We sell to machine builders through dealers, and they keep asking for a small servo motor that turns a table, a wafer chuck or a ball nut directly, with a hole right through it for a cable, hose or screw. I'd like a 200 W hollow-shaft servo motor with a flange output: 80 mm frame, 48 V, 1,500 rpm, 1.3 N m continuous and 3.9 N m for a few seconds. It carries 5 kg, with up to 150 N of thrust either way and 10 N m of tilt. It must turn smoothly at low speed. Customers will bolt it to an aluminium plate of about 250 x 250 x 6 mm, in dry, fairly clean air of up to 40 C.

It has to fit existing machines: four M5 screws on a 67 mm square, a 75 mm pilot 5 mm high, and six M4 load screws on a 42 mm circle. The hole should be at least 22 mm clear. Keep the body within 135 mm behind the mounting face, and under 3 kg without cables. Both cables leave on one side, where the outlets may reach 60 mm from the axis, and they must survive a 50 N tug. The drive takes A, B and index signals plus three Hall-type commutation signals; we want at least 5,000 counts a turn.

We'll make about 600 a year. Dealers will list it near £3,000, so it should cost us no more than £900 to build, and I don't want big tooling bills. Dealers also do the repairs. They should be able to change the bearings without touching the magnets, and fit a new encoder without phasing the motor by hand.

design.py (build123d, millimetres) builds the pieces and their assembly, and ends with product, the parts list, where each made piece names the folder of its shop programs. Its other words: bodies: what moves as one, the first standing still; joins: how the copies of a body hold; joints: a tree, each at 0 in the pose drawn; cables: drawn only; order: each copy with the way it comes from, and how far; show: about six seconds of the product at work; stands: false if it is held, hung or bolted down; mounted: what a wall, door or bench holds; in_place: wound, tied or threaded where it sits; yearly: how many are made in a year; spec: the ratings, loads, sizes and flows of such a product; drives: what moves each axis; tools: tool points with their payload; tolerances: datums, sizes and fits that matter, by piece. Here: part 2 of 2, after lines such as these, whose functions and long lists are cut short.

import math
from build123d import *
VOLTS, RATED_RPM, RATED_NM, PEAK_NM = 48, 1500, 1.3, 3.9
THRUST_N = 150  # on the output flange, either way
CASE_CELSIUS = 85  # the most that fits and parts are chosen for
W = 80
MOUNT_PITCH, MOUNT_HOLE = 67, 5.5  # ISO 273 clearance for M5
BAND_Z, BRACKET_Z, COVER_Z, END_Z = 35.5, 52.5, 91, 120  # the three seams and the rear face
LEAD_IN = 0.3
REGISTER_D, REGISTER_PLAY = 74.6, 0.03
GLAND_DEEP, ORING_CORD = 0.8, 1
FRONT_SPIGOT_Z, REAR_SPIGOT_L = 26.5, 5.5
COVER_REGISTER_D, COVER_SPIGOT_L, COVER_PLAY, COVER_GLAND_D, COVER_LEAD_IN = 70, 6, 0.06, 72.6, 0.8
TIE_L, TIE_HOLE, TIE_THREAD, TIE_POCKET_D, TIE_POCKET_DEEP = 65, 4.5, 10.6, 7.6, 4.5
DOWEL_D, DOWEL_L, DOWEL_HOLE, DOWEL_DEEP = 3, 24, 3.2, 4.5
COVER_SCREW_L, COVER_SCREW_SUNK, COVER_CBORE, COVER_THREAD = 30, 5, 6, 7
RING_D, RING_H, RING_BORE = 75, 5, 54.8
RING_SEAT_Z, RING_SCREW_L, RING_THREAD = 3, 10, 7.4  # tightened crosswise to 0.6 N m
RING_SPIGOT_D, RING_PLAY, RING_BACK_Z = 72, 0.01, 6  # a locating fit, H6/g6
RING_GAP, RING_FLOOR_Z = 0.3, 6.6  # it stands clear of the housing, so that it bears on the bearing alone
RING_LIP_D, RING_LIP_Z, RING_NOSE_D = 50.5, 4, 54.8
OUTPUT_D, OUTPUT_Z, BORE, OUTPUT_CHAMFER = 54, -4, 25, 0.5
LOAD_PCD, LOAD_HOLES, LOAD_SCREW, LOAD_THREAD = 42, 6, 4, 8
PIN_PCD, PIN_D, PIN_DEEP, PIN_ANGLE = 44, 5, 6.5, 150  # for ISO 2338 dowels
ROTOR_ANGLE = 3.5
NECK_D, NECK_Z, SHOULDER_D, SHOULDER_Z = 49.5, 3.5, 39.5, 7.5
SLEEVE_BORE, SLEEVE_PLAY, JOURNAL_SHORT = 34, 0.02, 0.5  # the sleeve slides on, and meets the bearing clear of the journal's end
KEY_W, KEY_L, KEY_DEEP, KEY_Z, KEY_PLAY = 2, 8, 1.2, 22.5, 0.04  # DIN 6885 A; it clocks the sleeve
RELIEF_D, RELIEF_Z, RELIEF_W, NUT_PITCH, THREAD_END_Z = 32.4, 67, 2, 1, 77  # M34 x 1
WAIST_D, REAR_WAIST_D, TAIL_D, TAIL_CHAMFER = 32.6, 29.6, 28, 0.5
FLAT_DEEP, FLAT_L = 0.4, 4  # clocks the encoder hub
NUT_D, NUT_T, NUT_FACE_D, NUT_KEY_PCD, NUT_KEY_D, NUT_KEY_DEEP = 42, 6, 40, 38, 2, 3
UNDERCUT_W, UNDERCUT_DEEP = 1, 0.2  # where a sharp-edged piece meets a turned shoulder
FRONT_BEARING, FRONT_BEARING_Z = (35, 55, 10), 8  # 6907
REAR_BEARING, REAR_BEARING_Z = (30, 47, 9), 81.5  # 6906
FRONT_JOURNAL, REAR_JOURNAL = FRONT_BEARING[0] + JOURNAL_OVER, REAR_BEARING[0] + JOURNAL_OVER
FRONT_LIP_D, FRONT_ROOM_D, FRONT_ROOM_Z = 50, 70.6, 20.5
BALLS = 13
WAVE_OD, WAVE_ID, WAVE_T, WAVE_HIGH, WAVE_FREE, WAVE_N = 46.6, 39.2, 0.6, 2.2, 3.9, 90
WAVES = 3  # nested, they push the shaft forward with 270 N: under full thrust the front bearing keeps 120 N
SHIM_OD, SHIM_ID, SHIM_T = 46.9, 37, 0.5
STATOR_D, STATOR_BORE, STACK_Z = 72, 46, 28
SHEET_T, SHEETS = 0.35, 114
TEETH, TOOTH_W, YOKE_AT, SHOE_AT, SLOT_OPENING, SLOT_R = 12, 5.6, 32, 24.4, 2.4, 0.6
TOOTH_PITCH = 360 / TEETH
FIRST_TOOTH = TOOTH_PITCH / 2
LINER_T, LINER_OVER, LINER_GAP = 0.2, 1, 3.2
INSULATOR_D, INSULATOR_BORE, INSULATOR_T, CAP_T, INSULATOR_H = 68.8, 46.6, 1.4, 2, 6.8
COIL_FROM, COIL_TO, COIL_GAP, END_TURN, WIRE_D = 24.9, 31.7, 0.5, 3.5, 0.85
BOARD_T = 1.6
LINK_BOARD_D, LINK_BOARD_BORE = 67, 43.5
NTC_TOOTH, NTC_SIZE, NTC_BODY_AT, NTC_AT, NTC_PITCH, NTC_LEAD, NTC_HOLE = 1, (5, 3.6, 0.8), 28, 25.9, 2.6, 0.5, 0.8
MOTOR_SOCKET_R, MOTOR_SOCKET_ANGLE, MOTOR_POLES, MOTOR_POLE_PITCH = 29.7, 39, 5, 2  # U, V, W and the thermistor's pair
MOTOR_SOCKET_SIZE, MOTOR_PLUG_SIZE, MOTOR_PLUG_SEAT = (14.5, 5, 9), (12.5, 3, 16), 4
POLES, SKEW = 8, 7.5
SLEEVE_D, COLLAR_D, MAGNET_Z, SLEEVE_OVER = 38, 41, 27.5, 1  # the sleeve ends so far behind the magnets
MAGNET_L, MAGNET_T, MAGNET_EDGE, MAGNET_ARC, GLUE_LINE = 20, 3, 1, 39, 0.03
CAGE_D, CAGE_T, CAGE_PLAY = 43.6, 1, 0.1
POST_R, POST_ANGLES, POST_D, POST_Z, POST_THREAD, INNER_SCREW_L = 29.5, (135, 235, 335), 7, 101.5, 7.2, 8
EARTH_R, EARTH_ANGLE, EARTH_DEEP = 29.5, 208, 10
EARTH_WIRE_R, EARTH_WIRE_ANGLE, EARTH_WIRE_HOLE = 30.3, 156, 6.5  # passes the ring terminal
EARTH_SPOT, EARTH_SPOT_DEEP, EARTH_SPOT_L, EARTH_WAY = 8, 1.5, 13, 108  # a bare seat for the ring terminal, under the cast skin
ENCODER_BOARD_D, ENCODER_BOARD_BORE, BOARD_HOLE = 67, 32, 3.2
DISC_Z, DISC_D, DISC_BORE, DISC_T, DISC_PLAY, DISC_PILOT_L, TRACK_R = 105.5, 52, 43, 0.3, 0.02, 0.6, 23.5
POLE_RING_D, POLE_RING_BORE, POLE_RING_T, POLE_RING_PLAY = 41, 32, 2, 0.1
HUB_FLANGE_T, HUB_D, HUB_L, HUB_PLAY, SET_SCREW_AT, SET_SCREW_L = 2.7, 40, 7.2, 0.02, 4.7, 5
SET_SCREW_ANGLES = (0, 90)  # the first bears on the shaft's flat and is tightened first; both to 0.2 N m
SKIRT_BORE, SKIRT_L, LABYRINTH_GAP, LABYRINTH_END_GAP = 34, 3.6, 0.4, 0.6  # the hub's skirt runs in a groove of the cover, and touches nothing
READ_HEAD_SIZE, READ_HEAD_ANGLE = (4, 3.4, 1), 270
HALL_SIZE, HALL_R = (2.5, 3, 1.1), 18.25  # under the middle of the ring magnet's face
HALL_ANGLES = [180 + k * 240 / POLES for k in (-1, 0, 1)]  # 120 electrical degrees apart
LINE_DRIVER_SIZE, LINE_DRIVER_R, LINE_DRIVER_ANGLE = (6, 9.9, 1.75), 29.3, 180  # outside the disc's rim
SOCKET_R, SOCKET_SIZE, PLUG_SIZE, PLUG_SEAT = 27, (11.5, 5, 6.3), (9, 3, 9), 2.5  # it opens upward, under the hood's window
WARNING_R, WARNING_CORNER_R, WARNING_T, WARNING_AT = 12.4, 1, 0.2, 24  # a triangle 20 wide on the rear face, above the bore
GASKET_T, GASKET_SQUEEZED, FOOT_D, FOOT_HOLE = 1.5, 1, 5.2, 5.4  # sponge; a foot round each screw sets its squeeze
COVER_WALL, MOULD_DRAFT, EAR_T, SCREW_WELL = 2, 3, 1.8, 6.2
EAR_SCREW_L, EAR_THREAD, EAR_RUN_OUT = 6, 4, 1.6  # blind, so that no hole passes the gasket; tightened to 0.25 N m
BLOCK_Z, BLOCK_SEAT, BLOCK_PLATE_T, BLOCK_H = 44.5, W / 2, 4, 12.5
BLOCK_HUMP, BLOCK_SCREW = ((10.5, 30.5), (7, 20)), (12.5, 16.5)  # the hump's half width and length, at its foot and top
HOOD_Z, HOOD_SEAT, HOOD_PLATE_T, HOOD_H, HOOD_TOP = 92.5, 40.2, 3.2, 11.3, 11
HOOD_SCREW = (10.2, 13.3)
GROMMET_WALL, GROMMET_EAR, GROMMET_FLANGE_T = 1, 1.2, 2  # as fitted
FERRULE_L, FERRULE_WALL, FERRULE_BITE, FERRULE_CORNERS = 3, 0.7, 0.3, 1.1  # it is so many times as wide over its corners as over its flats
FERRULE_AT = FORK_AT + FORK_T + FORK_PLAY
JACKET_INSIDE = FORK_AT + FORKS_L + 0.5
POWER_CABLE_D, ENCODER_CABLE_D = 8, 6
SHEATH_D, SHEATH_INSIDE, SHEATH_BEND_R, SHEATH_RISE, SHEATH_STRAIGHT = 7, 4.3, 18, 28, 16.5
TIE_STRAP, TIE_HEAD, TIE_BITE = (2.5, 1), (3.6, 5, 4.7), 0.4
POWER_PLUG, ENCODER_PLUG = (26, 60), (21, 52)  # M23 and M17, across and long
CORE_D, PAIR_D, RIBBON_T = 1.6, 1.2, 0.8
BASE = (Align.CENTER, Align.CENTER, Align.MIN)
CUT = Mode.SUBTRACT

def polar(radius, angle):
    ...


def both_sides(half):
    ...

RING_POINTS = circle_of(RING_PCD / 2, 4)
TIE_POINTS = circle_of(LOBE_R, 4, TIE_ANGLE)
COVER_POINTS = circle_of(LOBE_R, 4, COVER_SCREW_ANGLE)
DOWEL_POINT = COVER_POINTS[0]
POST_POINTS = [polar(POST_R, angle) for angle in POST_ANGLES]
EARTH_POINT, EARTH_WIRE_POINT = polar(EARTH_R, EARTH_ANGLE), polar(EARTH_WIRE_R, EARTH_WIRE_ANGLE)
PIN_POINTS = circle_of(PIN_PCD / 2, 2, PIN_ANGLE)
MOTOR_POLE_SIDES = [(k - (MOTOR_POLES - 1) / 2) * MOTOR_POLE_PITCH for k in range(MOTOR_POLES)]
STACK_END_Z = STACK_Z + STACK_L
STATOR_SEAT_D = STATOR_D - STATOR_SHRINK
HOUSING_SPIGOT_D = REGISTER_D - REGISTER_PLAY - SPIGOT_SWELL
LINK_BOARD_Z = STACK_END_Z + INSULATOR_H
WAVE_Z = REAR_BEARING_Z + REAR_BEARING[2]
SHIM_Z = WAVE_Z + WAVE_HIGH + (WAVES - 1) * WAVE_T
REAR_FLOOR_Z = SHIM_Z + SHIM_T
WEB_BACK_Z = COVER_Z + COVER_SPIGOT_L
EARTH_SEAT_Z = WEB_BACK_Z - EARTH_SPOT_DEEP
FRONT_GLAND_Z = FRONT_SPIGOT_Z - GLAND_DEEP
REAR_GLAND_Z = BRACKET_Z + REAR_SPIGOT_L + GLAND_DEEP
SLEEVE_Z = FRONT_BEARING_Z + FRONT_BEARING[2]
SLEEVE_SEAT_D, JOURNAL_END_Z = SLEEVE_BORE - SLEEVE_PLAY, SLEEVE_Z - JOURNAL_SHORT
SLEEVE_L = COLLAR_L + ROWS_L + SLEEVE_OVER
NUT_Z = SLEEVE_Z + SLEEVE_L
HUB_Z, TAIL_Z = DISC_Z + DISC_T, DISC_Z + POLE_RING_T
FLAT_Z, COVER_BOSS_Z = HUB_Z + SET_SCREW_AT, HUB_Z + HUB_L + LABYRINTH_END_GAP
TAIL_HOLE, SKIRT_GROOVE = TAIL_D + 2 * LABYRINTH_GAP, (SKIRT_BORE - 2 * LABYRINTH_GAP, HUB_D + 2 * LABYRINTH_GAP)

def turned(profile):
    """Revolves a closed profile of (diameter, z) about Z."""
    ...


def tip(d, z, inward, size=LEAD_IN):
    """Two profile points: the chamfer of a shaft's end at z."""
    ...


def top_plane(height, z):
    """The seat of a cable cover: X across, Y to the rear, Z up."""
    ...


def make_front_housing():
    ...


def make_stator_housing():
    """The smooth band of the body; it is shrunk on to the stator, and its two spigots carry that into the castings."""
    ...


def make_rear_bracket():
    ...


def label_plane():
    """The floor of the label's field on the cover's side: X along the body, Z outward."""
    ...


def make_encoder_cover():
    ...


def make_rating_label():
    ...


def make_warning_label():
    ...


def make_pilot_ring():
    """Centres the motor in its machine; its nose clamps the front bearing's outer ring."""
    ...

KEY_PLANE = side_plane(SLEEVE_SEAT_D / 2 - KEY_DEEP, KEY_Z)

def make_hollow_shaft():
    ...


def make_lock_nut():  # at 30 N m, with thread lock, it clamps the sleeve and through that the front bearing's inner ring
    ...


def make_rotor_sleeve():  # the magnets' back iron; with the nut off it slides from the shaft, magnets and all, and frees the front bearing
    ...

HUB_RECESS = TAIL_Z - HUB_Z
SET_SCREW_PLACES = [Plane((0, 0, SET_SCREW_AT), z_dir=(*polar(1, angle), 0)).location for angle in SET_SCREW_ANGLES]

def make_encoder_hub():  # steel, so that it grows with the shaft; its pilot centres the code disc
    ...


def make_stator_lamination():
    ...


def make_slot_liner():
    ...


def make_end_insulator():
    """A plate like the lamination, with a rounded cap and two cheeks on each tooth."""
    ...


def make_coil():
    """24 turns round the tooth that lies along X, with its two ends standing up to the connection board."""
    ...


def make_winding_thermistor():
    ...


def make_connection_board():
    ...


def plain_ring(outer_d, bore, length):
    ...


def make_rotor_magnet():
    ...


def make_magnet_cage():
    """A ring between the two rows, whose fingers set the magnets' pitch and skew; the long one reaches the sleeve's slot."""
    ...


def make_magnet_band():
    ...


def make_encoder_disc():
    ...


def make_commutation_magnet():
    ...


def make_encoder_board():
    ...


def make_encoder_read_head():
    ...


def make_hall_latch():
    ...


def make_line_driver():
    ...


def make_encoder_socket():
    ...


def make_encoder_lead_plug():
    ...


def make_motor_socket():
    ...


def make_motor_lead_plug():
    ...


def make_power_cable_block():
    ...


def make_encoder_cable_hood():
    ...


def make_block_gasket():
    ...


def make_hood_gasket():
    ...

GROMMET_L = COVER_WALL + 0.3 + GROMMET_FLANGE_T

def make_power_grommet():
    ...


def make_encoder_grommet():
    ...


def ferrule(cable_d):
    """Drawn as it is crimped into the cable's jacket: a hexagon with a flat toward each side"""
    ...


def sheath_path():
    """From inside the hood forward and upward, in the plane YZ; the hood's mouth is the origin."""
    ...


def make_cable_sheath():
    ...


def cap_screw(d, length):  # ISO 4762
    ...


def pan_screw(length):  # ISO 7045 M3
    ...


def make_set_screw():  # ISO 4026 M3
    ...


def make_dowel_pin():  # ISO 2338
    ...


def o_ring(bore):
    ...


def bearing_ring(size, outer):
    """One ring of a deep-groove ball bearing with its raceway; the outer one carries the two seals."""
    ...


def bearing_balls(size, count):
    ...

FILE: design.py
def make_wave_washer():
    rise = (WAVE_HIGH - WAVE_T) / 2
    rim = lambda d: Edge.make_spline([(*polar(d / 2, a), rise + rise * math.cos(math.radians(3 * a))) for a in range(0, 360, 10)], periodic=True)
    with BuildPart() as washer:
        extrude(Face.make_surface_from_curves(rim(WAVE_ID), rim(WAVE_OD)), WAVE_T, dir=(0, 0, 1))
    return washer.part


def make_bearing_shim():
    return plain_ring(SHIM_OD, SHIM_ID, SHIM_T)


def make_sleeve_key():  # DIN 6885 A
    with BuildPart() as key:
        with BuildSketch():
            SlotOverall(KEY_L, KEY_W)
        extrude(amount=KEY_W)
        chamfer(key.edges().filter_by(Plane.XY), 0.2)
    return key.part


TERMINAL_D, TERMINAL_T, TERMINAL_BARREL, TERMINAL_REACH = 6, 0.8, (3.2, 5), 11
LOCK_WASHER = (6.2, 3.1, 0.8)


def make_earth_terminal():  # DIN 46234 ring terminal, M3
    barrel_d, barrel_l = TERMINAL_BARREL
    with BuildPart() as terminal:
        with BuildSketch():
            Circle(TERMINAL_D / 2)
            Rectangle(TERMINAL_REACH - barrel_l + 0.5, 2.8, align=(Align.MIN, Align.CENTER))
            Circle(BOARD_HOLE / 2, mode=CUT)
        extrude(amount=TERMINAL_T)
        with BuildSketch(Plane.YZ.offset(TERMINAL_REACH)):
            with Locations((0, barrel_d / 2)):
                Circle(barrel_d / 2)
                Circle(CORE_D / 2 - 0.05, mode=CUT)
        extrude(amount=-barrel_l)
    return terminal.part


def make_earth_washer():  # DIN 127 B, pressed flat
    with BuildPart() as washer:
        add(plain_ring(*LOCK_WASHER))
        Box(LOCK_WASHER[0], 0.4, LOCK_WASHER[2], align=(Align.MIN, Align.CENTER, Align.MIN), mode=CUT)
    return washer.part


def cable_tie(strands, cable_d):
    """Drawn tight round the strands of a coil, which run along Z through these points; its head lies toward +X."""
    wide, thick = TIE_STRAP
    x, y = max(strands)
    with BuildPart() as tie:
        with Locations((x + (cable_d + thick) / 2, y)):
            Box(*TIE_HEAD, align=(Align.MIN, Align.CENTER, Align.CENTER))
        fillet(tie.edges(), 0.6)
        with BuildSketch():
            bundle = Polygon(*strands, align=None, mode=Mode.PRIVATE)
            offset(bundle, cable_d / 2 + thick)
            offset(bundle, cable_d / 2 - TIE_BITE, mode=CUT)
        extrude(amount=wide / 2, both=True)
    return tie.part


def circular_plug(size, cable_d, pins):
    """A keyed cable plug along Z: gland, body, coupling nut and pins."""
    d, length = size
    steps = [(cable_d, 8), (cable_d, 0), (0.6 * d, 0), (0.75 * d, 4), (0.75 * d, 0.25 * length), (0.88 * d, 0.3 * length), (0.88 * d, 0.65 * length), (d, 0.67 * length),
             *tip(d, length, -1, 1)[::-1], (0.8 * d, length), (0.8 * d, length - 10), (0, length - 10), (0, 8)]
    with BuildPart() as plug:
        add(turned(steps))
        with Locations((0, 0, length - 10)):
            with PolarLocations(0.24 * d, pins):
                Cylinder(3 / pins + 0.2, 7, align=BASE)
            with Locations((0, 0.4 * d)):
                Box(2, 2, 9, align=BASE)
    return plug.part


# Places in the product: the motor lies on its side with the output toward -Y

MOTOR = Plane((0, 0, W / 2), x_dir=(-1, 0, 0), z_dir=(0, 1, 0)).location
FLIPPED = Rot(0, 180, 0)


def at(z, point=(0, 0), turn=0):
    return MOTOR * Location((*point, z), (0, 0, turn))


def spot(point, z):
    return list(at(z, point).position)


def way(x, y, z):
    """A direction in the motor's coordinates, as the product has it."""
    return [-x, z, y]


def smooth(points, first, last):
    """A cable through these points, heading at each one from the point before to the point after."""
    steps = [(Vector(b) - Vector(a)).normalized() for a, b in zip(points, points[1:])]
    headings = [Vector(first), *[a + b for a, b in zip(steps, steps[1:])], Vector(last)]
    return [["frame", list(p), list(h.normalized())] for p, h in zip(points, headings)]


FRONT, REAR, UP, DOWN = [0, -1, 0], [0, 1, 0], [0, 0, 1], [0, 0, -1]
BLOCK_PLACE = Location((0, BLOCK_Z, W / 2 + BLOCK_SEAT + GASKET_SQUEEZED))
HOOD_PLACE = Location((0, HOOD_Z, W / 2 + HOOD_SEAT + GASKET_SQUEEZED))
GROMMET_PLACE = Location((0, GROMMET_L, 0), (90, 0, 0))
POWER_EXIT = BLOCK_PLACE.position + Vector(0, 0, POWER_CABLE_D / 2 + GROMMET_WALL)
ENCODER_EXIT = HOOD_PLACE.position + Vector(0, 0, SHEATH_D / 2 + GROMMET_WALL)
POWER_JACKET_END, ENCODER_JACKET_END = POWER_EXIT + Vector(0, JACKET_INSIDE, 0), ENCODER_EXIT + Vector(0, JACKET_INSIDE, 0)
EARTH_PLACE = at(EARTH_SEAT_Z, EARTH_POINT, EARTH_WAY)
HUB_PLACE = at(HUB_Z, turn=ROTOR_ANGLE)
SET_SCREW_TIPS = (TAIL_D / 2 - FLAT_DEEP, TAIL_D / 2)
MAGNET_PLACES = [(MAGNET_Z + row * (MAGNET_L + CAGE_T), ROTOR_ANGLE + row * SKEW + (k + 0.5) * 360 / POLES) for row in (0, 1) for k in range(POLES)]
SOCKET_Z = POST_Z + BOARD_T + SOCKET_SIZE[1] / 2
SOCKET_PLACE = MOTOR * top_plane(SOCKET_R, SOCKET_Z).location
MOTOR_SOCKET_PLACE = at(LINK_BOARD_Z + BOARD_T, polar(MOTOR_SOCKET_R, MOTOR_SOCKET_ANGLE), MOTOR_SOCKET_ANGLE + 90)

POWER_COIL = [(17, 21.5, 92), (37, 27, 106.5), (37, 47, 121.5), (21, 78, 121), (2.5, 123, 115.5), (-12, 166, 100), (-29.5, 188, 102), (-67, 198.5, 91.5),
              (-92.5, 171.5, 79), (-100.5, 150, 65.5), (-88, 132, 55.5), (-58, 127, 58.5), (-23.5, 127.5, 75.5), (-12.5, 141, 88), (-18, 163.5, 94.5),
              (-28.5, 176, 91), (-56, 181.5, 82.5), (-82.5, 174.5, 73.5), (-90, 149, 63), (-66.5, 127, 64.5), (-39.5, 125, 74.5), (-19, 135, 91),
              (-19.5, 163, 102.5), (-38.5, 185.5, 94.5), (-44, 193, 77), (-38, 189, 43), (-44, 186, 21.5), (-62, 186, POWER_PLUG[0] / 2)]
ENCODER_COIL = [(-5.5, 45.5, 98.5), (-15.5, 26, 100), (-36, 18, 100.5), (-60, 20.5, 98.5), (-81.5, 23, 85), (-83.5, 16.5, 63), (-73.5, 10, 48), (-66.5, 11, 26),
                (-60.5, 26.5, 8), (-68.5, 50, 6.5), (-87, 64.5, 13.5), (-103, 68.5, 29), (-111.5, 58, 43), (-108.5, 44, 57.5), (-97.5, 29, 70), (-86, 11, 64),
                (-78.5, 6, 48.5), (-73, 5.5, 30), (-67.5, 13, 11.5), (-67.5, 32.5, 5), (-76.5, 50, 9.5), (-90.5, 56, 22), (-107.5, 51.5, 33.5),
                (-117.5, 44.5, 54.5), (-107.5, 25, 69), (-89, 15, 60), (-80, 24, 41.5), (-82, 45.5, 32), (-85.5, 62.5, 23), (-80.5, 76, 13),
                (-73.5, 92.5, 9.5), (-72, 112, ENCODER_PLUG[0] / 2)]
POWER_TIED, ENCODER_TIED = (5, 14, 22), (25, 5, 15)  # the three points of each coil that its tie holds together
POWER_END_WAY, ENCODER_END_WAY = [-1, 0, 0], REAR


def tied_round(coil, tied, cable_d):
    """A cable tie in its place, square to the strands that it holds, with its head on the first."""
    points = [Vector(coil[k]) for k in tied]
    along = sum((Vector(coil[k + 1]) - Vector(coil[k - 1]) for k in tied), Vector()).normalized()
    middle = sum(points, Vector()) / len(points)
    head = points[0] - middle
    plane = Plane(middle, x_dir=head - along * along.dot(head), z_dir=along)
    strands = sorted((tuple(plane.to_local_coords(p))[:2] for p in points), key=lambda p: math.atan2(p[1], p[0]))
    return plane.location * cable_tie(strands, cable_d)


if __name__ == "__main__":
    lamination, liner, coil, insulator, magnet = make_stator_lamination(), make_slot_liner(), make_coil(), make_end_insulator(), make_rotor_magnet()
    ring_screw, tie_screw, cover_screw = cap_screw(3, RING_SCREW_L), cap_screw(4, TIE_L), cap_screw(3, COVER_SCREW_L)
    inner_screw, ear_screw, set_screw, housing_o_ring = pan_screw(INNER_SCREW_L), pan_screw(EAR_SCREW_L), make_set_screw(), o_ring(STATOR_D)
    wave_washer, hall_latch = make_wave_washer(), make_hall_latch()
    assembly = Compound(children=[
        at(0) * make_front_housing(),  # Front housing-1
        at(BAND_Z) * make_stator_housing(),  # Stator housing-1
        at(BRACKET_Z) * make_rear_bracket(),  # Rear bracket-1
        at(COVER_Z) * make_encoder_cover(),  # Encoder cover-1
        at(0) * make_pilot_ring(),  # Pilot ring-1
        at(COVER_Z) * label_plane().location * make_rating_label(),  # Rating label-1
        at(END_Z, (0, WARNING_AT)) * make_warning_label(),  # Warning label-1
        *[at(RING_SEAT_Z, p) * FLIPPED * ring_screw for p in RING_POINTS],  # Ring screw, thread lock
        *[at(COVER_Z, p) * tie_screw for p in TIE_POINTS],  # Tie screw, thread lock
        *[at(END_Z - COVER_SCREW_SUNK, p) * cover_screw for p in COVER_POINTS],  # Cover screw, thread lock
        at((BAND_Z + BRACKET_Z - DOWEL_L) / 2, DOWEL_POINT) * make_dowel_pin(),  # Dowel pin-1
        *[at(z) * housing_o_ring for z in (FRONT_GLAND_Z + GLAND_DEEP / 2, REAR_GLAND_Z - GLAND_DEEP / 2)],  # Housing O-ring
        at(COVER_Z + GLAND_DEEP / 2) * o_ring(COVER_REGISTER_D),  # Cover O-ring-1
        *[at(STACK_Z + k * SHEET_T) * lamination for k in range(SHEETS)],  # Stator lamination
        *[at(STACK_Z - LINER_OVER, turn=k * TOOTH_PITCH) * liner for k in range(TEETH)],  # Slot liner
        at(STACK_Z) * FLIPPED * insulator,  # End insulator-1
        at(STACK_END_Z) * insulator,  # End insulator-2
        *[at(STACK_Z, turn=FIRST_TOOTH + k * TOOTH_PITCH) * coil for k in range(TEETH)],  # Stator coil
        at(STACK_END_Z + CAP_T + END_TURN, turn=FIRST_TOOTH + NTC_TOOTH * TOOTH_PITCH) * make_winding_thermistor(),  # Winding thermistor-1
        at(LINK_BOARD_Z) * make_connection_board(),  # Connection board-1
        MOTOR_SOCKET_PLACE * make_motor_socket(),  # Motor socket-1
        MOTOR_SOCKET_PLACE * Pos(0, 0, MOTOR_PLUG_SEAT) * make_motor_lead_plug(),  # Motor lead plug-1
        at(0, turn=ROTOR_ANGLE) * make_hollow_shaft(),  # Hollow shaft-1
        at(NUT_Z) * make_lock_nut(),  # Lock nut-1
        at(0, turn=ROTOR_ANGLE) * KEY_PLANE.location * make_sleeve_key(),  # Sleeve key-1
        at(SLEEVE_Z, turn=ROTOR_ANGLE) * make_rotor_sleeve(),  # Rotor sleeve-1
        at(MAGNET_Z + MAGNET_L, turn=ROTOR_ANGLE) * make_magnet_cage(),  # Magnet cage-1
        *[at(z, turn=angle) * magnet for z, angle in MAGNET_PLACES],  # Rotor magnet
        at(MAGNET_Z) * make_magnet_band(),  # Magnet band-1
        at(FRONT_BEARING_Z) * bearing_ring(FRONT_BEARING, outer=True),  # Front bearing outer ring-1
        at(FRONT_BEARING_Z) * bearing_ring(FRONT_BEARING, outer=False),  # Front bearing inner ring-1
        at(FRONT_BEARING_Z) * bearing_balls(FRONT_BEARING, BALLS),  # Front bearing balls-1
        at(REAR_BEARING_Z) * bearing_balls(REAR_BEARING, BALLS),  # Rear bearing balls-1
        at(REAR_BEARING_Z) * bearing_ring(REAR_BEARING, outer=True),  # Rear bearing outer ring-1
        at(REAR_BEARING_Z) * bearing_ring(REAR_BEARING, outer=False),  # Rear bearing inner ring-1
        *[at(WAVE_Z + k * WAVE_T) * wave_washer for k in range(WAVES)],  # Wave washer
        at(SHIM_Z) * make_bearing_shim(),  # Bearing shim-1
        EARTH_PLACE * make_earth_terminal(),  # Earth terminal-1
        at(EARTH_SEAT_Z + TERMINAL_T, EARTH_POINT) * make_earth_washer(),  # Earth washer-1
        at(EARTH_SEAT_Z + TERMINAL_T + LOCK_WASHER[2], EARTH_POINT) * inner_screw,  # Earth screw-1
        at(POST_Z) * make_encoder_board(),  # Encoder board-1
        at(POST_Z + BOARD_T, polar(TRACK_R, READ_HEAD_ANGLE)) * make_encoder_read_head(),  # Encoder read head-1
        *[at(POST_Z + BOARD_T, polar(HALL_R, angle), angle) * hall_latch for angle in HALL_ANGLES],  # Hall latch
        at(POST_Z + BOARD_T, polar(LINE_DRIVER_R, LINE_DRIVER_ANGLE), LINE_DRIVER_ANGLE) * make_line_driver(),  # Line driver-1
        SOCKET_PLACE * make_encoder_socket(),  # Encoder socket-1
        SOCKET_PLACE * Pos(0, 0, PLUG_SEAT) * make_encoder_lead_plug(),  # Encoder lead plug-1
        *[at(POST_Z + BOARD_T, p) * inner_screw for p in POST_POINTS],  # Board screw, thread lock
        HUB_PLACE * make_encoder_hub(),  # Encoder hub-1
        at(DISC_Z) * make_encoder_disc(),  # Encoder disc-1
        at(DISC_Z) * make_commutation_magnet(),  # Commutation magnet-1
        *[HUB_PLACE * place * Pos(0, 0, r + SET_SCREW_L) * set_screw for place, r in zip(SET_SCREW_PLACES, SET_SCREW_TIPS)],  # Hub set screw, thread lock
        BLOCK_PLACE * Pos(0, 0, -GASKET_SQUEEZED) * make_block_gasket(),  # Block gasket-1
        BLOCK_PLACE * GROMMET_PLACE * make_power_grommet(),  # Power grommet-1
        Plane(POWER_EXIT, x_dir=(1, 0, 0), z_dir=REAR).offset(FERRULE_AT).location * ferrule(POWER_CABLE_D),  # Power ferrule-1
        BLOCK_PLACE * make_power_cable_block(),  # Power cable block-1
        *[BLOCK_PLACE * Pos(*p, EAR_T) * ear_screw for p in both_sides([BLOCK_SCREW])],  # Block screw, thread lock
        HOOD_PLACE * Pos(0, 0, -GASKET_SQUEEZED) * make_hood_gasket(),  # Hood gasket-1
        HOOD_PLACE * GROMMET_PLACE * make_encoder_grommet(),  # Encoder grommet-1
        Plane(ENCODER_EXIT, x_dir=(1, 0, 0), z_dir=REAR).offset(FERRULE_AT).location * ferrule(ENCODER_CABLE_D),  # Encoder ferrule-1
        HOOD_PLACE * make_encoder_cable_hood(),  # Encoder cable hood-1
        *[HOOD_PLACE * Pos(*p, EAR_T) * ear_screw for p in both_sides([HOOD_SCREW])],  # Hood screw, thread lock
        Location(ENCODER_EXIT) * make_cable_sheath(),  # Cable sheath-1
        tied_round(POWER_COIL, POWER_TIED, POWER_CABLE_D),  # Power cable tie-1
        tied_round(ENCODER_COIL, ENCODER_TIED, ENCODER_CABLE_D),  # Encoder cable tie-1
        Plane(POWER_COIL[-1], z_dir=POWER_END_WAY).location * circular_plug(POWER_PLUG, POWER_CABLE_D, 6),  # Power plug-1
        Plane(ENCODER_COIL[-1], z_dir=ENCODER_END_WAY).location * circular_plug(ENCODER_PLUG, ENCODER_CABLE_D, 12),  # Encoder plug-1
    ])


def copies(name, count, first=1):
    return [f"{name}-{k}" for k in range(first, first + count)]


def put(names, side, travel):
    return {"put": [names] if isinstance(names, str) else names, "from": side, "travel": travel}


def made(folder, material, finish, **more):
    return {"folder": folder, "material": material, "finish": finish, **more}


def bought(name, material, finish, grams, **more):
    return {"bought": name, "material": material, "finish": finish, "grams": grams, **more}


def on_round(d, z):
    return [d / 2, 0, z]


def through(points):
    return [["frame", list(p), list(Vector(h).normalized())] for p, h in points]


def round_axis(radius, angle, z, out, clockwise, rear):
    """A point of a lead inside the motor, and its heading there."""
    (x, y), (u, v) = polar(1, angle), polar(1, angle - 90)
    return spot(polar(radius, angle), z), way(out * x + clockwise * u, out * y + clockwise * v, rear)


def motor_core(d, colour, lay, angle, after):
    """A core of the power cable, unbroken: from its lay in the jacket down the window, past the connection board's rim at this angle, and on."""
    rim = (LINK_BOARD_D + d) / 2 + 0.4
    x, y = polar(rim, angle)
    height = POWER_EXIT.Z - W / 2
    return {"d": d, "finish": colour, "through": through([
        (POWER_JACKET_END + Vector(way(*lay, 0)), REAR), (spot((0.8 * x, height - 1.4 + 0.6 * lay[1]), 63.5), way(0.06 * x, -0.7, 1)), (spot((x, y + 2.1), 70.2), way(0, -1, 1)),
        round_axis(rim, angle, LINK_BOARD_Z + 1.2, -0.28, 0, 1), *after])}


def to_plug(pole, angle, lane, arch, ahead):
    """Through the web's passage on its own lane, and over in an arch, so high, into the back of the plug; it climbs so many degrees ahead of its angle."""
    back = MOTOR_SOCKET_PLACE * Pos(MOTOR_POLE_SIDES[pole], 0, MOTOR_PLUG_SEAT + MOTOR_PLUG_SIZE[2])
    top = LINK_BOARD_Z + BOARD_T + MOTOR_PLUG_SEAT + MOTOR_PLUG_SIZE[2] + arch
    over = MOTOR_SOCKET_ANGLE + math.degrees((MOTOR_POLE_SIDES[pole] + arch) / lane)
    return [round_axis(lane, angle - 2, 86, -0.05, 0.3, 1), round_axis(lane, angle - ahead, top - 5.5, 0, 1, 1.1), round_axis(lane, over, top, 0, 1, 0), (back.position, FRONT)]


TO_EARTH = [round_axis(31, 106, 84, 0, -1, 0.4), round_axis(31, 128, 85.5, 0, -1, 0), round_axis(EARTH_WIRE_R, EARTH_WIRE_ANGLE - 12, 86, 0, -1, 0.1),
            round_axis(EARTH_WIRE_R, EARTH_WIRE_ANGLE - 1, 93, 0, -0.1, 1), round_axis(EARTH_R, EARTH_WIRE_ANGLE + 12, WEB_BACK_Z + 1.9, 0, -1, 0),
            ((EARTH_PLACE * Pos(TERMINAL_REACH, 0, TERMINAL_BARREL[0] / 2)).position, way(*polar(-1, EARTH_WAY), 0))]
# Size, colour, lay in the jacket and angle at the board's rim; then the plug's pole, the lane, the arch and its lead
MOTOR_CORES = [(CORE_D, "red plastic", (-1, -1.6), 93.5, (0, 31.5, 6, 21)), (CORE_D, "white plastic", (-0.6, 1.7), 90, (1, 27.9, 6, 17)),
               (CORE_D, "black plastic", (0.8, -1.6), 86.5, (2, 29.7, 6, 14)), (PAIR_D, "blue plastic", (1.2, 1.5), 83, (3, 28.8, 4.5, 14)),
               (PAIR_D, "blue plastic", (2.2, 0), 80, (4, 30.7, 4.2, 12))]
ENCODER_PLUG_TOP = SOCKET_R + PLUG_SEAT + PLUG_SIZE[2]
ENCODER_LOOP_R = (ENCODER_EXIT.Z - W / 2 - ENCODER_PLUG_TOP) / 3
ENCODER_LOOP = [(spot((0, ENCODER_PLUG_TOP + up * ENCODER_LOOP_R), SOCKET_Z + back * ENCODER_LOOP_R), heading)
                for up, back, heading in ((3, 1, REAR), (2, 2, DOWN), (1, 1, FRONT), (0, 0, DOWN))]

LAMINATIONS, LINERS, COILS, MAGNETS = copies("Stator lamination", SHEETS), copies("Slot liner", TEETH), copies("Stator coil", TEETH), copies("Rotor magnet", 2 * POLES)
HOUSED_SHEETS = LAMINATIONS[math.ceil(UNDERCUT_W / SHEET_T):int((BRACKET_Z + REAR_SPIGOT_L - LEAD_IN - STACK_Z) / SHEET_T)]
PAINT, BLACK_PLASTIC = "#2b2926 paint", "#232222 plastic"
FRONT_BEARING_NAME = "deep groove ball bearing 6907-2RZ C3, non-contact seals, 35 x 55 x 10"
REAR_BEARING_NAME = "deep groove ball bearing 6906-2RZ C3, non-contact seals, 30 x 47 x 9"
NUT_THREAD = {"d": SLEEVE_BORE, "pitch": NUT_PITCH}
INNER_SCREW, EAR_SCREW = {"bought": f"ISO7045 M3x{INNER_SCREW_L}"}, {"bought": f"ISO7045 M3x{EAR_SCREW_L}", "finish": "blackened steel"}
SHEATH_END = [["frame", list(ENCODER_EXIT + sheath_path() @ t), list(sheath_path() % t)] for t in (0.17, 0.45, 1)]

product = {
    "name": "Hollow-shaft brushless servo motor with flange output, 200 W",
    "yearly": 600,
    "pieces": {
        "Front housing": made("front_housing", "aluminium A356", PAINT),
        "Stator housing": made("stator_housing", "aluminium 6063-T6", PAINT),
        "Rear bracket": made("rear_bracket", "aluminium A356", PAINT),
        "Encoder cover": made("encoder_cover", "aluminium A356", PAINT),
        "Pilot ring": made("pilot_ring", "aluminium 6061-T6", "aluminium"),
        "Hollow shaft": made("hollow_shaft", "steel C45", "ground steel", threads=[{"male": True, **NUT_THREAD, "from": [0, 0, THREAD_END_Z], "to": [0, 0, RELIEF_Z + RELIEF_W]}]),
        "Lock nut": made("lock_nut", "steel C45", "blackened steel", threads=[{"male": False, **NUT_THREAD, "from": [0, 0, 0], "to": [0, 0, NUT_T]}]),
        "Rotor sleeve": made("rotor_sleeve", "structural steel S355", "steel"),
        "Encoder hub": made("encoder_hub", "free-cutting steel 11SMnPb30", "blackened steel"),
        "Magnet cage": made("magnet_cage", "PA6-GF30", BLACK_PLASTIC),
        "Stator lamination": made("stator_lamination", "electrical steel M270-35A", "steel"),
        "End insulator": made("end_insulator", "PA6-GF30 V0", "#e6dcc0 plastic"),
        "Connection board": made("connection_board", "FR4", "green"),
        "Encoder board": made("encoder_board", "FR4", "green"),
        "Power cable block": made("power_cable_block", "PA6-GF30 V0", BLACK_PLASTIC),
        "Encoder cable hood": made("encoder_cable_hood", "PA6-GF30 V0", BLACK_PLASTIC),
        "Block gasket": made("block_gasket", "foam", "black rubber"),  # both gaskets are closed-cell EPDM sponge
        "Hood gasket": made("hood_gasket", "foam", "black rubber"),
        "Power grommet": made("power_grommet", "rubber NBR", "black rubber"),
        "Encoder grommet": made("encoder_grommet", "rubber NBR", "black rubber"),
        "Rating label": made("rating_label", "PET", "white plastic"),
        "Warning label": bought("hot-surface warning label, ISO 7010 W017, 20 wide, self-adhesive, for 100 C", "PET", "#f2b600 plastic", 0.05),
        "Stator coil": bought("enamelled copper winding wire 0.85, class F, 24 turns", "copper", "copper", 13.7),
        "Slot liner": bought("slot insulation paper, aramid 0.2, class F, creased from the roll", "aramid paper", "#efe8d2 plastic", 0.25, flexible=True),
        "Rotor magnet": bought("neodymium arc magnet N38SH, crowned, 13 x 3 x 20, nickel plated, not yet magnetised", "neodymium", "nickel", 4.7),
        "Magnet band": bought("aramid fibre tape, wound wet with epoxy", "aramid tape", "#c9a23a plastic", 3.8, flexible=True),  # flexible only until it cures
        "Winding thermistor": bought("NTC thermistor 10k, thin film, 155 C", "ceramic in polyimide", "#b5651d plastic", 0.1),
        "Front bearing outer ring": bought(FRONT_BEARING_NAME, "bearing steel", "ground steel", 38),
        "Front bearing balls": bought(FRONT_BEARING_NAME, "steel balls in a cage", "bright steel", 10),
        "Rear bearing balls": bought(REAR_BEARING_NAME, "steel balls in a cage", "bright steel", 6),
        "Front bearing inner ring": bought(FRONT_BEARING_NAME, "bearing steel", "ground steel", 30),
        "Rear bearing outer ring": bought(REAR_BEARING_NAME, "bearing steel", "ground steel", 25),
        "Rear bearing inner ring": bought(REAR_BEARING_NAME, "bearing steel", "ground steel", 20),
        "Wave washer": bought(f"wave spring washer {WAVE_OD} x {WAVE_ID} x {WAVE_T}, free height {WAVE_FREE}, {WAVE_N} N", "spring steel", "bright steel", 2.3, flexible=True),
        "Bearing shim": bought("shim ring 37 x 47 x 0.5, steel, DIN 988", "steel", "bright steel", 2.6),
        "Sleeve key": bought("parallel key DIN6885 A 2 x 2 x 8, steel C45", "steel C45", "bright steel", 0.24),
        "Housing O-ring": {"bought": f"ORING {STATOR_D}x{ORING_CORD}", "material": "rubber NBR"},
        "Cover O-ring": {"bought": f"ORING {COVER_REGISTER_D}x{ORING_CORD}", "material": "rubber NBR"},
        "Encoder disc": bought("reflective encoder code disc 52 x 43, 1728 lines and index", "stainless steel", "chrome", 1.7),
        "Commutation magnet": bought("ferrite ring magnet 41 x 32 x 2, for 8 poles on its face", "ferrite", "dark grey", 5),
        "Encoder read head": bought("reflective optical encoder chip, A, B and index, 5 V, for a gap of 0.9 to 2.3, 105 C", "epoxy", "black plastic", 0.05),
        "Hall latch": bought("Hall latch, SOT-23, 5 V, open collector, 125 C", "epoxy", "black plastic", 0.01),
        "Line driver": bought("quad RS-422 line driver, SO-16, 5 V, 125 C", "epoxy", "black plastic", 0.15),
        "Encoder socket": bought("board socket, side entry, 2 x 6 pins, 1.25 pitch, keyed, latching, 2 A, 125 C", "nylon", "white plastic", 0.6),
        "Encoder lead plug": bought("crimp plug, 2 x 6 pins, 1.25 pitch, keyed, latching, 2 A, 125 C", "nylon", "white plastic", 0.4),
        "Motor socket": bought("power blade board socket, upright, 5 poles, 2 pitch, keyed, latching, 18 A, 125 C", "lcp", "black plastic", 1.1),
        "Motor lead plug": bought("power blade crimp plug, 5 poles, 2 pitch, for 0.25 to 1 mm2, keyed, latching, 18 A, 125 C", "lcp", "black plastic", 1.4),
        "Earth terminal": bought("crimp ring terminal DIN 46234 3-1, bare, 0.5-1 mm2", "copper, tinned", "tin", 0.5),
        "Earth washer": bought("spring lock washer M3, DIN 127 B, 3.1 x 6.2 x 0.8", "spring steel", "zinc steel", 0.1),
        "Power ferrule": bought(f"hexagon-crimp ferrule for cable of {POWER_CABLE_D}, {FERRULE_L} long", "aluminium", "aluminium", 0.2),
        "Encoder ferrule": bought(f"hexagon-crimp ferrule for cable of {ENCODER_CABLE_D}, {FERRULE_L} long", "aluminium", "aluminium", 0.2),
        "Cable sheath": bought("heat-shrink tube 7, polyolefin", "polyolefin", "black rubber", 0.4),
        "Power cable tie": bought("cable tie 2.5 x 100, nylon, 80 N", "pa66", "black plastic", 0.3, flexible=True),
        "Encoder cable tie": bought("cable tie 2.5 x 100, nylon, 80 N", "pa66", "black plastic", 0.3, flexible=True),
        "Power plug": bought("circular cable plug M23, 6 pins, keyed, 630 V, 28 A", "zinc die casting", "nickel", 95),
        "Encoder plug": bought("circular cable plug M17, 12 pins, keyed, shielded, 60 V, 3 A", "zinc die casting", "nickel", 50),
        "Dowel pin": {"bought": f"ISO2338 {DOWEL_D}x{DOWEL_L}"},
        "Ring screw, thread lock": {"bought": f"ISO4762 M3x{RING_SCREW_L}"},
        "Tie screw, thread lock": {"bought": f"ISO4762 M4x{TIE_L}"},
        "Cover screw, thread lock": {"bought": f"ISO4762 M3x{COVER_SCREW_L}"},
        "Hub set screw, thread lock": {"bought": f"ISO4026 M3x{SET_SCREW_L}"},
        "Board screw, thread lock": INNER_SCREW,
        "Block screw, thread lock": EAR_SCREW,
        "Hood screw, thread lock": EAR_SCREW,
        "Earth screw": INNER_SCREW,
    },
    "bodies": {
        "frame": ["Front housing-1"],
        "rotor": ["Hollow shaft-1", "Lock nut-1", "Sleeve key-1", "Rotor sleeve-1", "Magnet cage-1", *MAGNETS, "Magnet band-1", "Front bearing inner ring-1",
                  "Rear bearing inner ring-1", "Front bearing balls-1", "Rear bearing balls-1", "Encoder hub-1", "Encoder disc-1", "Commutation magnet-1", *copies("Hub set screw, thread lock", 2)],
    },

    "joins": [
        *[[a, b, "glue"] for a, b in zip(LAMINATIONS, LAMINATIONS[1:])],  # bonding varnish on the strip; the stack's rim is then ground
        *[[sheet, "Stator housing-1", "press"] for sheet in HOUSED_SHEETS],  # shrunk on, with the stator's lug in the notch
        ["End insulator-1", LAMINATIONS[0], "glue"], ["End insulator-2", LAMINATIONS[-1], "glue"],  # the wound stator is dipped in varnish
        *[[liner_copy, coil_copy, "glue"] for liner_copy, coil_copy in zip(LINERS, COILS)],
        *[[coil_copy, "End insulator-2", "glue"] for coil_copy in COILS],
        *[[coil_copy, "Connection board-1", "solder"] for coil_copy in COILS],
        ["Winding thermistor-1", COILS[NTC_TOOTH], "glue"], ["Winding thermistor-1", "Connection board-1", "solder"],
        ["Sleeve key-1", "Hollow shaft-1", "press"],  # keyway P9
        ["Magnet cage-1", "Rotor sleeve-1", "glue"],
        *[[magnet_copy, "Rotor sleeve-1", "glue"] for magnet_copy in MAGNETS],
        *[["Magnet band-1", magnet_copy, "glue"] for magnet_copy in MAGNETS],
        ["Front bearing inner ring-1", "Hollow shaft-1", "press"], ["Rear bearing inner ring-1", "Hollow shaft-1", "press"],
        ["Encoder disc-1", "Encoder hub-1", "glue"], ["Commutation magnet-1", "Encoder hub-1", "glue"],
        *[[chip, "Encoder board-1", "solder"] for chip in (*copies("Hall latch", 3), "Line driver-1")],
        ["Encoder read head-1", "Encoder board-1", "solder"], ["Encoder socket-1", "Encoder board-1", "solder"], ["Motor socket-1", "Connection board-1", "solder"],
        ["Encoder lead plug-1", "Encoder socket-1", "press"], ["Motor lead plug-1", "Motor socket-1", "press"],
        ["Power grommet-1", "Power cable block-1", "clamp"], ["Encoder grommet-1", "Encoder cable hood-1", "clamp"],
        ["Encoder grommet-1", "Cable sheath-1", "press"],  # the rubber is stretched over it
        ["Rating label-1", "Encoder cover-1", "glue"], ["Warning label-1", "Encoder cover-1", "glue"],
    ],
    "joints": [{"name": "output", "type": "hinge", "on": "frame", "moves": "rotor", "at": spot((0, 0), SLEEVE_Z), "axis": REAR}],
    # Direct drive: 12 teeth, 8 poles, 96 turns a phase. It reaches 1,500 rpm under its rated load, and 2,200 without.
    "drives": [{"joint": "output", "by": [COILS[0], MAGNETS[0]], "rated": RATED_NM, "peak": PEAK_NM, "speed": 6 * RATED_RPM, "brake": False}],
    "tools": [{"on": "Hollow shaft-1", "at": spot((0, 0), OUTPUT_Z), "payload_kg": 5}],
    # Motor rail: 48 V bus of the drive in its cabinet, three phases of 5.9 A (17 A peak, for 3 s), by the M23 plug and the black cable
    #   (4 x 1 mm2 + 2 x 0.25 mm2), whose cores run unbroken to the motor lead plug (18 A) and its socket on the connection board;
    #   earth to its own screw in the rear bracket. Fuse and overcurrent trip are the drive's.
    # Thermistor: the drive's temperature input, by the black cable's thin pair, the same plug and the connection board.
    # Encoder rail: 5 V, 0.15 A from the drive, by the M17 plug and the grey cable (6 pairs, shielded) to the encoder board's socket;
    #   A, B and index return as RS-422 pairs, the three Hall signals with pull-ups on the board. The shield is earthed at the plug.
    # No brake or fan. The stop circuit is the drive's safe torque off.
    "cables": [
        {"d": POWER_CABLE_D, "finish": "#33312e rubber", "through": [["frame", list(POWER_JACKET_END), FRONT], *smooth([POWER_EXIT, *POWER_COIL], FRONT, POWER_END_WAY)]},
        {"d": ENCODER_CABLE_D, "finish": "#8c8c88 plastic",
         "through": [["frame", list(ENCODER_JACKET_END), FRONT], *SHEATH_END, *smooth([SHEATH_END[-1][1], *ENCODER_COIL], SHEATH_END[-1][2], ENCODER_END_WAY)[1:]]},
        *[motor_core(d, colour, lay, angle, to_plug(pole, angle, *route)) for d, colour, lay, angle, (pole, *route) in MOTOR_CORES],
        motor_core(CORE_D, "green plastic", (-2.2, 0), 97.5, TO_EARTH),
        {"d": RIBBON_T, "finish": "grey plastic", "through": through([(ENCODER_JACKET_END, REAR), *ENCODER_LOOP])},
    ],
    # Each cable comes finished, with its plugs, ferrule, grommet and gasket; its lead plug passes the window under its cover.
    "order": [
        {"group": "connection unit", "steps": [{"put": ["Connection board-1"]}, put("Motor socket-1", REAR, 10)]},
        {"group": "wound stator", "steps": [
            {"put": LAMINATIONS[:1]},
            *[put(sheet, REAR, 5) for sheet in LAMINATIONS[1:]],
            put("End insulator-1", FRONT, 10), put("End insulator-2", REAR, 10),
            put(LINERS, REAR, 55),
            {"put": COILS, "in_place": "wound"},
            put("Winding thermistor-1", REAR, 10), put("@connection unit", REAR, 10)]},
        {"group": "stator unit", "steps": [{"put": ["Stator housing-1"]}, put("@wound stator", REAR, 45)]},
        # Once its band has cured, the unit is magnetised to eight poles, north and south in turn, in a fixture that takes it by the slot
        {"group": "magnet unit", "steps": [
            {"put": ["Rotor sleeve-1"]}, put("Magnet cage-1", REAR, 50),
            *[put(name, way(*polar(1, angle), 0), 25) for name, (z, angle) in zip(MAGNETS, MAGNET_PLACES)],
            {"put": ["Magnet band-1"], "in_place": "wound"}]},
        # The rotor is then balanced to G 2.5, with putty on the sleeve's collar and on the nut
        {"group": "rotor unit", "steps": [
            {"put": ["Hollow shaft-1"]}, put("Pilot ring-1", REAR, 130),
            put(["Front bearing outer ring-1", "Front bearing balls-1", "Front bearing inner ring-1"], REAR, 120),
            put("Sleeve key-1", way(*polar(1, ROTOR_ANGLE), 0), 15), put("@magnet unit", REAR, 110), put("Lock nut-1", REAR, 60)]},
        {"group": "bracket unit", "steps": [
            {"put": ["Rear bracket-1"]}, put("Bearing shim-1", FRONT, 45), *[put(name, FRONT, 45) for name in reversed(copies("Wave washer", WAVES))],
            put("Earth terminal-1", REAR, 15), put("Earth washer-1", REAR, 15), put("Earth screw-1", REAR, 25)]},
        {"group": "board unit", "steps": [{"put": ["Encoder board-1"]}, put(["Encoder read head-1", *copies("Hall latch", 3), "Line driver-1", "Encoder socket-1"], REAR, 10)]},
        # A fixture takes the hub by its first set screw's hole; the ring is magnetised and the disc's index is set there, so that any hub suits any rotor
        {"group": "hub unit", "steps": [{"put": ["Encoder hub-1"]}, put("Commutation magnet-1", FRONT, 10), put("Encoder disc-1", FRONT, 10)]},
        {"put": ["Front housing-1"]},
        put("Housing O-ring-1", REAR, 20), put("@stator unit", REAR, 25), put("Dowel pin-1", REAR, 50),
        # A fixture clamps the stator unit down, and its mandrel in the shaft's bore holds the rotor off the teeth until the bracket is on
        put("@rotor unit", FRONT, 130), put(copies("Ring screw, thread lock", 4), FRONT, 25),
        put(["Rear bearing outer ring-1", "Rear bearing balls-1", "Rear bearing inner ring-1"], REAR, 50), put("Housing O-ring-2", REAR, 70),
        put("@bracket unit", REAR, 75), put(copies("Tie screw, thread lock", 4), REAR, 100),
        put("Motor lead plug-1", REAR, 45), put("@board unit", REAR, 30), put(copies("Board screw, thread lock", 3), REAR, 35), put("@hub unit", REAR, 25),
        *[put(name, way(*polar(1, ROTOR_ANGLE + angle), 0), 30) for name, angle in zip(copies("Hub set screw, thread lock", 2), SET_SCREW_ANGLES)],
        put("Cover O-ring-1", REAR, 35), put("Encoder cover-1", REAR, 35), put(copies("Cover screw, thread lock", 4), REAR, 40), put("Encoder lead plug-1", UP, 20),
        put(["Block gasket-1", "Hood gasket-1"], UP, 10), put(["Power grommet-1", "Encoder grommet-1"], UP, 15), put(["Power ferrule-1", "Encoder ferrule-1"], UP, 15),
        put("Power cable block-1", UP, 20), put(copies("Block screw, thread lock", 2), UP, 25),
        {"put": ["Cable sheath-1"], "in_place": "threaded"},
        put("Encoder cable hood-1", UP, 25), put(copies("Hood screw, thread lock", 2), UP, 25),
        put("Rating label-1", [1, 0, 0], 10), put("Warning label-1", REAR, 10),
        put(["Power plug-1", "Encoder plug-1"], UP, 30),
        {"put": ["Power cable tie-1", "Encoder cable tie-1"], "in_place": "tied"},
    ],
    "show": [{"move": {"output": 90}, "seconds": 0.8}, {"move": {"output": 180}, "seconds": 0.8}, {"move": {"output": 0}, "seconds": 1.2},
             {"move": {"output": 720}, "seconds": 3.2, "steady": True}],
    # The pilot runs within 0.08 of the bearing seat, as IEC 60072 asks; the labyrinth keeps half of its gap
    "tolerances": {
        "Front housing": {"general": "ISO 2768-mK", "datums": [on_round(W - 3, BAND_Z), on_round(FRONT_BEARING[1], SLEEVE_Z - 5)],
                          "features": [{"at": on_round(FRONT_BEARING[1], SLEEVE_Z - 5), "size": "H6", "ra": 0.8}, {"at": on_round(RING_SPIGOT_D, 3), "size": "H6", "position": 0.012},
                                       {"at": on_round(REGISTER_D, BAND_Z - 4), "size": "H7", "position": 0.04}, {"at": on_round(W - 3, 0), "place": 0.05},
                                       {"at": on_round(FRONT_LIP_D + 2, SLEEVE_Z), "place": 0.05}, {"at": on_round(STATOR_D, FRONT_GLAND_Z), "place": 0.03}]},
        "Stator housing": {"general": "ISO 2768-mK", "datums": [on_round(W - 2, 0), on_round(HOUSING_SPIGOT_D, -4)],
                           "features": [{"at": on_round(HOUSING_SPIGOT_D, -4), "size": "h6"}, {"at": on_round(HOUSING_SPIGOT_D, BRACKET_Z - BAND_Z + 2), "size": "h6", "position": 0.03},
                                        {"at": on_round(STATOR_SEAT_D, 8), "size": "H6", "position": 0.03},
                                        *[{"at": on_round(d, z - BAND_Z), "place": 0.02} for d, z in ((STATOR_D, FRONT_SPIGOT_Z), (W - 2, BRACKET_Z), (STATOR_D + 1, BRACKET_Z + REAR_SPIGOT_L))]]},
        "Stator lamination": {"general": "ISO 2768-mK", "features": [{"at": on_round(STATOR_D, SHEET_T / 2), "size": "js6"}]},
        "Rear bracket": {"general": "ISO 2768-mK", "datums": [on_round(W - 2, 0), on_round(REGISTER_D, 2)],
                         "features": [{"at": on_round(REGISTER_D, 2), "size": "H7"}, {"at": on_round(STATOR_D + 1.5, REAR_GLAND_Z - BRACKET_Z), "place": 0.03},
                                      {"at": on_round(REAR_BEARING[1], WAVE_Z - BRACKET_Z - 4), "size": "H7", "position": 0.03, "ra": 0.8},
                                      {"at": on_round(COVER_REGISTER_D - COVER_PLAY, COVER_Z - BRACKET_Z + 2), "size": "h8", "position": 0.08},
                                      {"at": on_round(W - 4, COVER_Z - BRACKET_Z), "place": 0.05},
                                      {"at": on_round(WAVE_ID + 3, REAR_FLOOR_Z - BRACKET_Z), "place": 0.1}, {"at": [POST_POINTS[0][0] + 2.5, POST_POINTS[0][1], POST_Z - BRACKET_Z], "place": 0.1}]},
        "Encoder cover": {"general": "ISO 2768-mK", "datums": [on_round(W - 3, 0), on_round(COVER_REGISTER_D, 2)],
                          "features": [{"at": on_round(COVER_REGISTER_D, 2), "size": "H7"}, {"at": on_round(COVER_REGISTER_D + 1, GLAND_DEEP), "place": 0.03},
                                       {"at": on_round(TAIL_HOLE, END_Z - COVER_Z - 2), "size": "H10", "position": 0.05},
                                       *[{"at": on_round(d, COVER_BOSS_Z - COVER_Z + 2), "size": "js10", "position": 0.05} for d in SKIRT_GROOVE],
                                       {"at": on_round(TAIL_HOLE + 2, COVER_BOSS_Z - COVER_Z), "place": 0.1}, {"at": on_round(HUB_D - 3, COVER_BOSS_Z - COVER_Z + SKIRT_L), "place": 0.1}]},
        "Pilot ring": {"general": "ISO 2768-mK", "datums": [on_round(RING_LIP_D + 2, FRONT_BEARING_Z), on_round(RING_SPIGOT_D - RING_PLAY, 3)],
                       "features": [{"at": on_round(RING_SPIGOT_D - RING_PLAY, 3), "size": "h6"}, {"at": on_round(RING_D, -2), "size": "h7", "position": 0.02},
                                    {"at": on_round(RING_NOSE_D, RING_BACK_Z + 1), "size": "h9"}, {"at": on_round(RING_BORE, 0), "size": "H9"},
                                    {"at": on_round(RING_D - 1, -RING_GAP), "place": 0.05}]},
        "Hollow shaft": {"general": "ISO 2768-mK", "datums": [on_round(SHOULDER_D - 2, FRONT_BEARING_Z), on_round(FRONT_JOURNAL, SLEEVE_Z - 5)],
                         "features": [*[{"at": on_round(d, z), "size": "js5", "ra": 0.4} for d, z in ((FRONT_JOURNAL, SLEEVE_Z - 5), (SLEEVE_SEAT_D, RELIEF_Z - 5), (REAR_JOURNAL, WAVE_Z - 4))],
                                      *[{"at": on_round(d, z), "size": "h6", "position": 0.01} for d, z in ((OUTPUT_D, 0), (TAIL_D, END_Z - 4))],
                                      {"at": on_round(BORE, 0), "size": "H7", "position": 0.03},
                                      *[{"at": [*p, OUTPUT_Z + 3], "d": PIN_D, "size": "H7", "position": 0.05} for p in PIN_POINTS],
                                      {"at": on_round(OUTPUT_D - 3, OUTPUT_Z), "place": 0.05},
                                      {"at": on_round(WAIST_D - 1, REAR_BEARING_Z), "place": 0.1}, {"at": on_round(TAIL_D + 1, TAIL_Z), "place": 0.1}]},
        "Rotor sleeve": {"general": "ISO 2768-mK", "features": [{"at": on_round(SLEEVE_BORE, SLEEVE_L / 2), "size": "H6"}, {"at": on_round(SLEEVE_D, SLEEVE_L / 2), "size": "h8"}]},
        "Encoder hub": {"general": "ISO 2768-mK", "datums": [on_round(TAIL_D + 2, HUB_RECESS), on_round(TAIL_D + HUB_PLAY, HUB_FLANGE_T)],
                        "features": [{"at": on_round(TAIL_D + HUB_PLAY, HUB_FLANGE_T), "size": "H7"}, {"at": on_round(DISC_BORE - DISC_PLAY, -DISC_PILOT_L / 3), "size": "h7", "position": 0.02},
                                     {"at": on_round(POLE_RING_D + POLE_RING_PLAY, HUB_RECESS / 2), "size": "H9"},
                                     {"at": on_round(HUB_D, HUB_L + 1), "size": "h9"}, {"at": on_round(SKIRT_BORE, HUB_L + 1), "size": "H9"}]},
    },
    "stands": False,
    "mounted": ["Front housing-1"],
    "spec": {
        "grams": 2600,
        "volts": VOLTS, "watts": 270, "rpm": RATED_RPM,  # 204 W at the flange, 46 W lost in the copper and 11 W in bearings and iron, with a margin
        "ambient": CASE_CELSIUS,  # round the boards
        "loads": [{"on": "Hollow shaft-1", "newtons": THRUST_N, "way": REAR, "at": spot((0, 0), OUTPUT_Z)}, {"joint": "output", "newton_metres": PEAK_NM}],
        "mates": [["Hollow shaft-1", f"PCD {LOAD_PCD}"], ["Front housing-1", f"holes {MOUNT_PITCH}"]],
    },
}
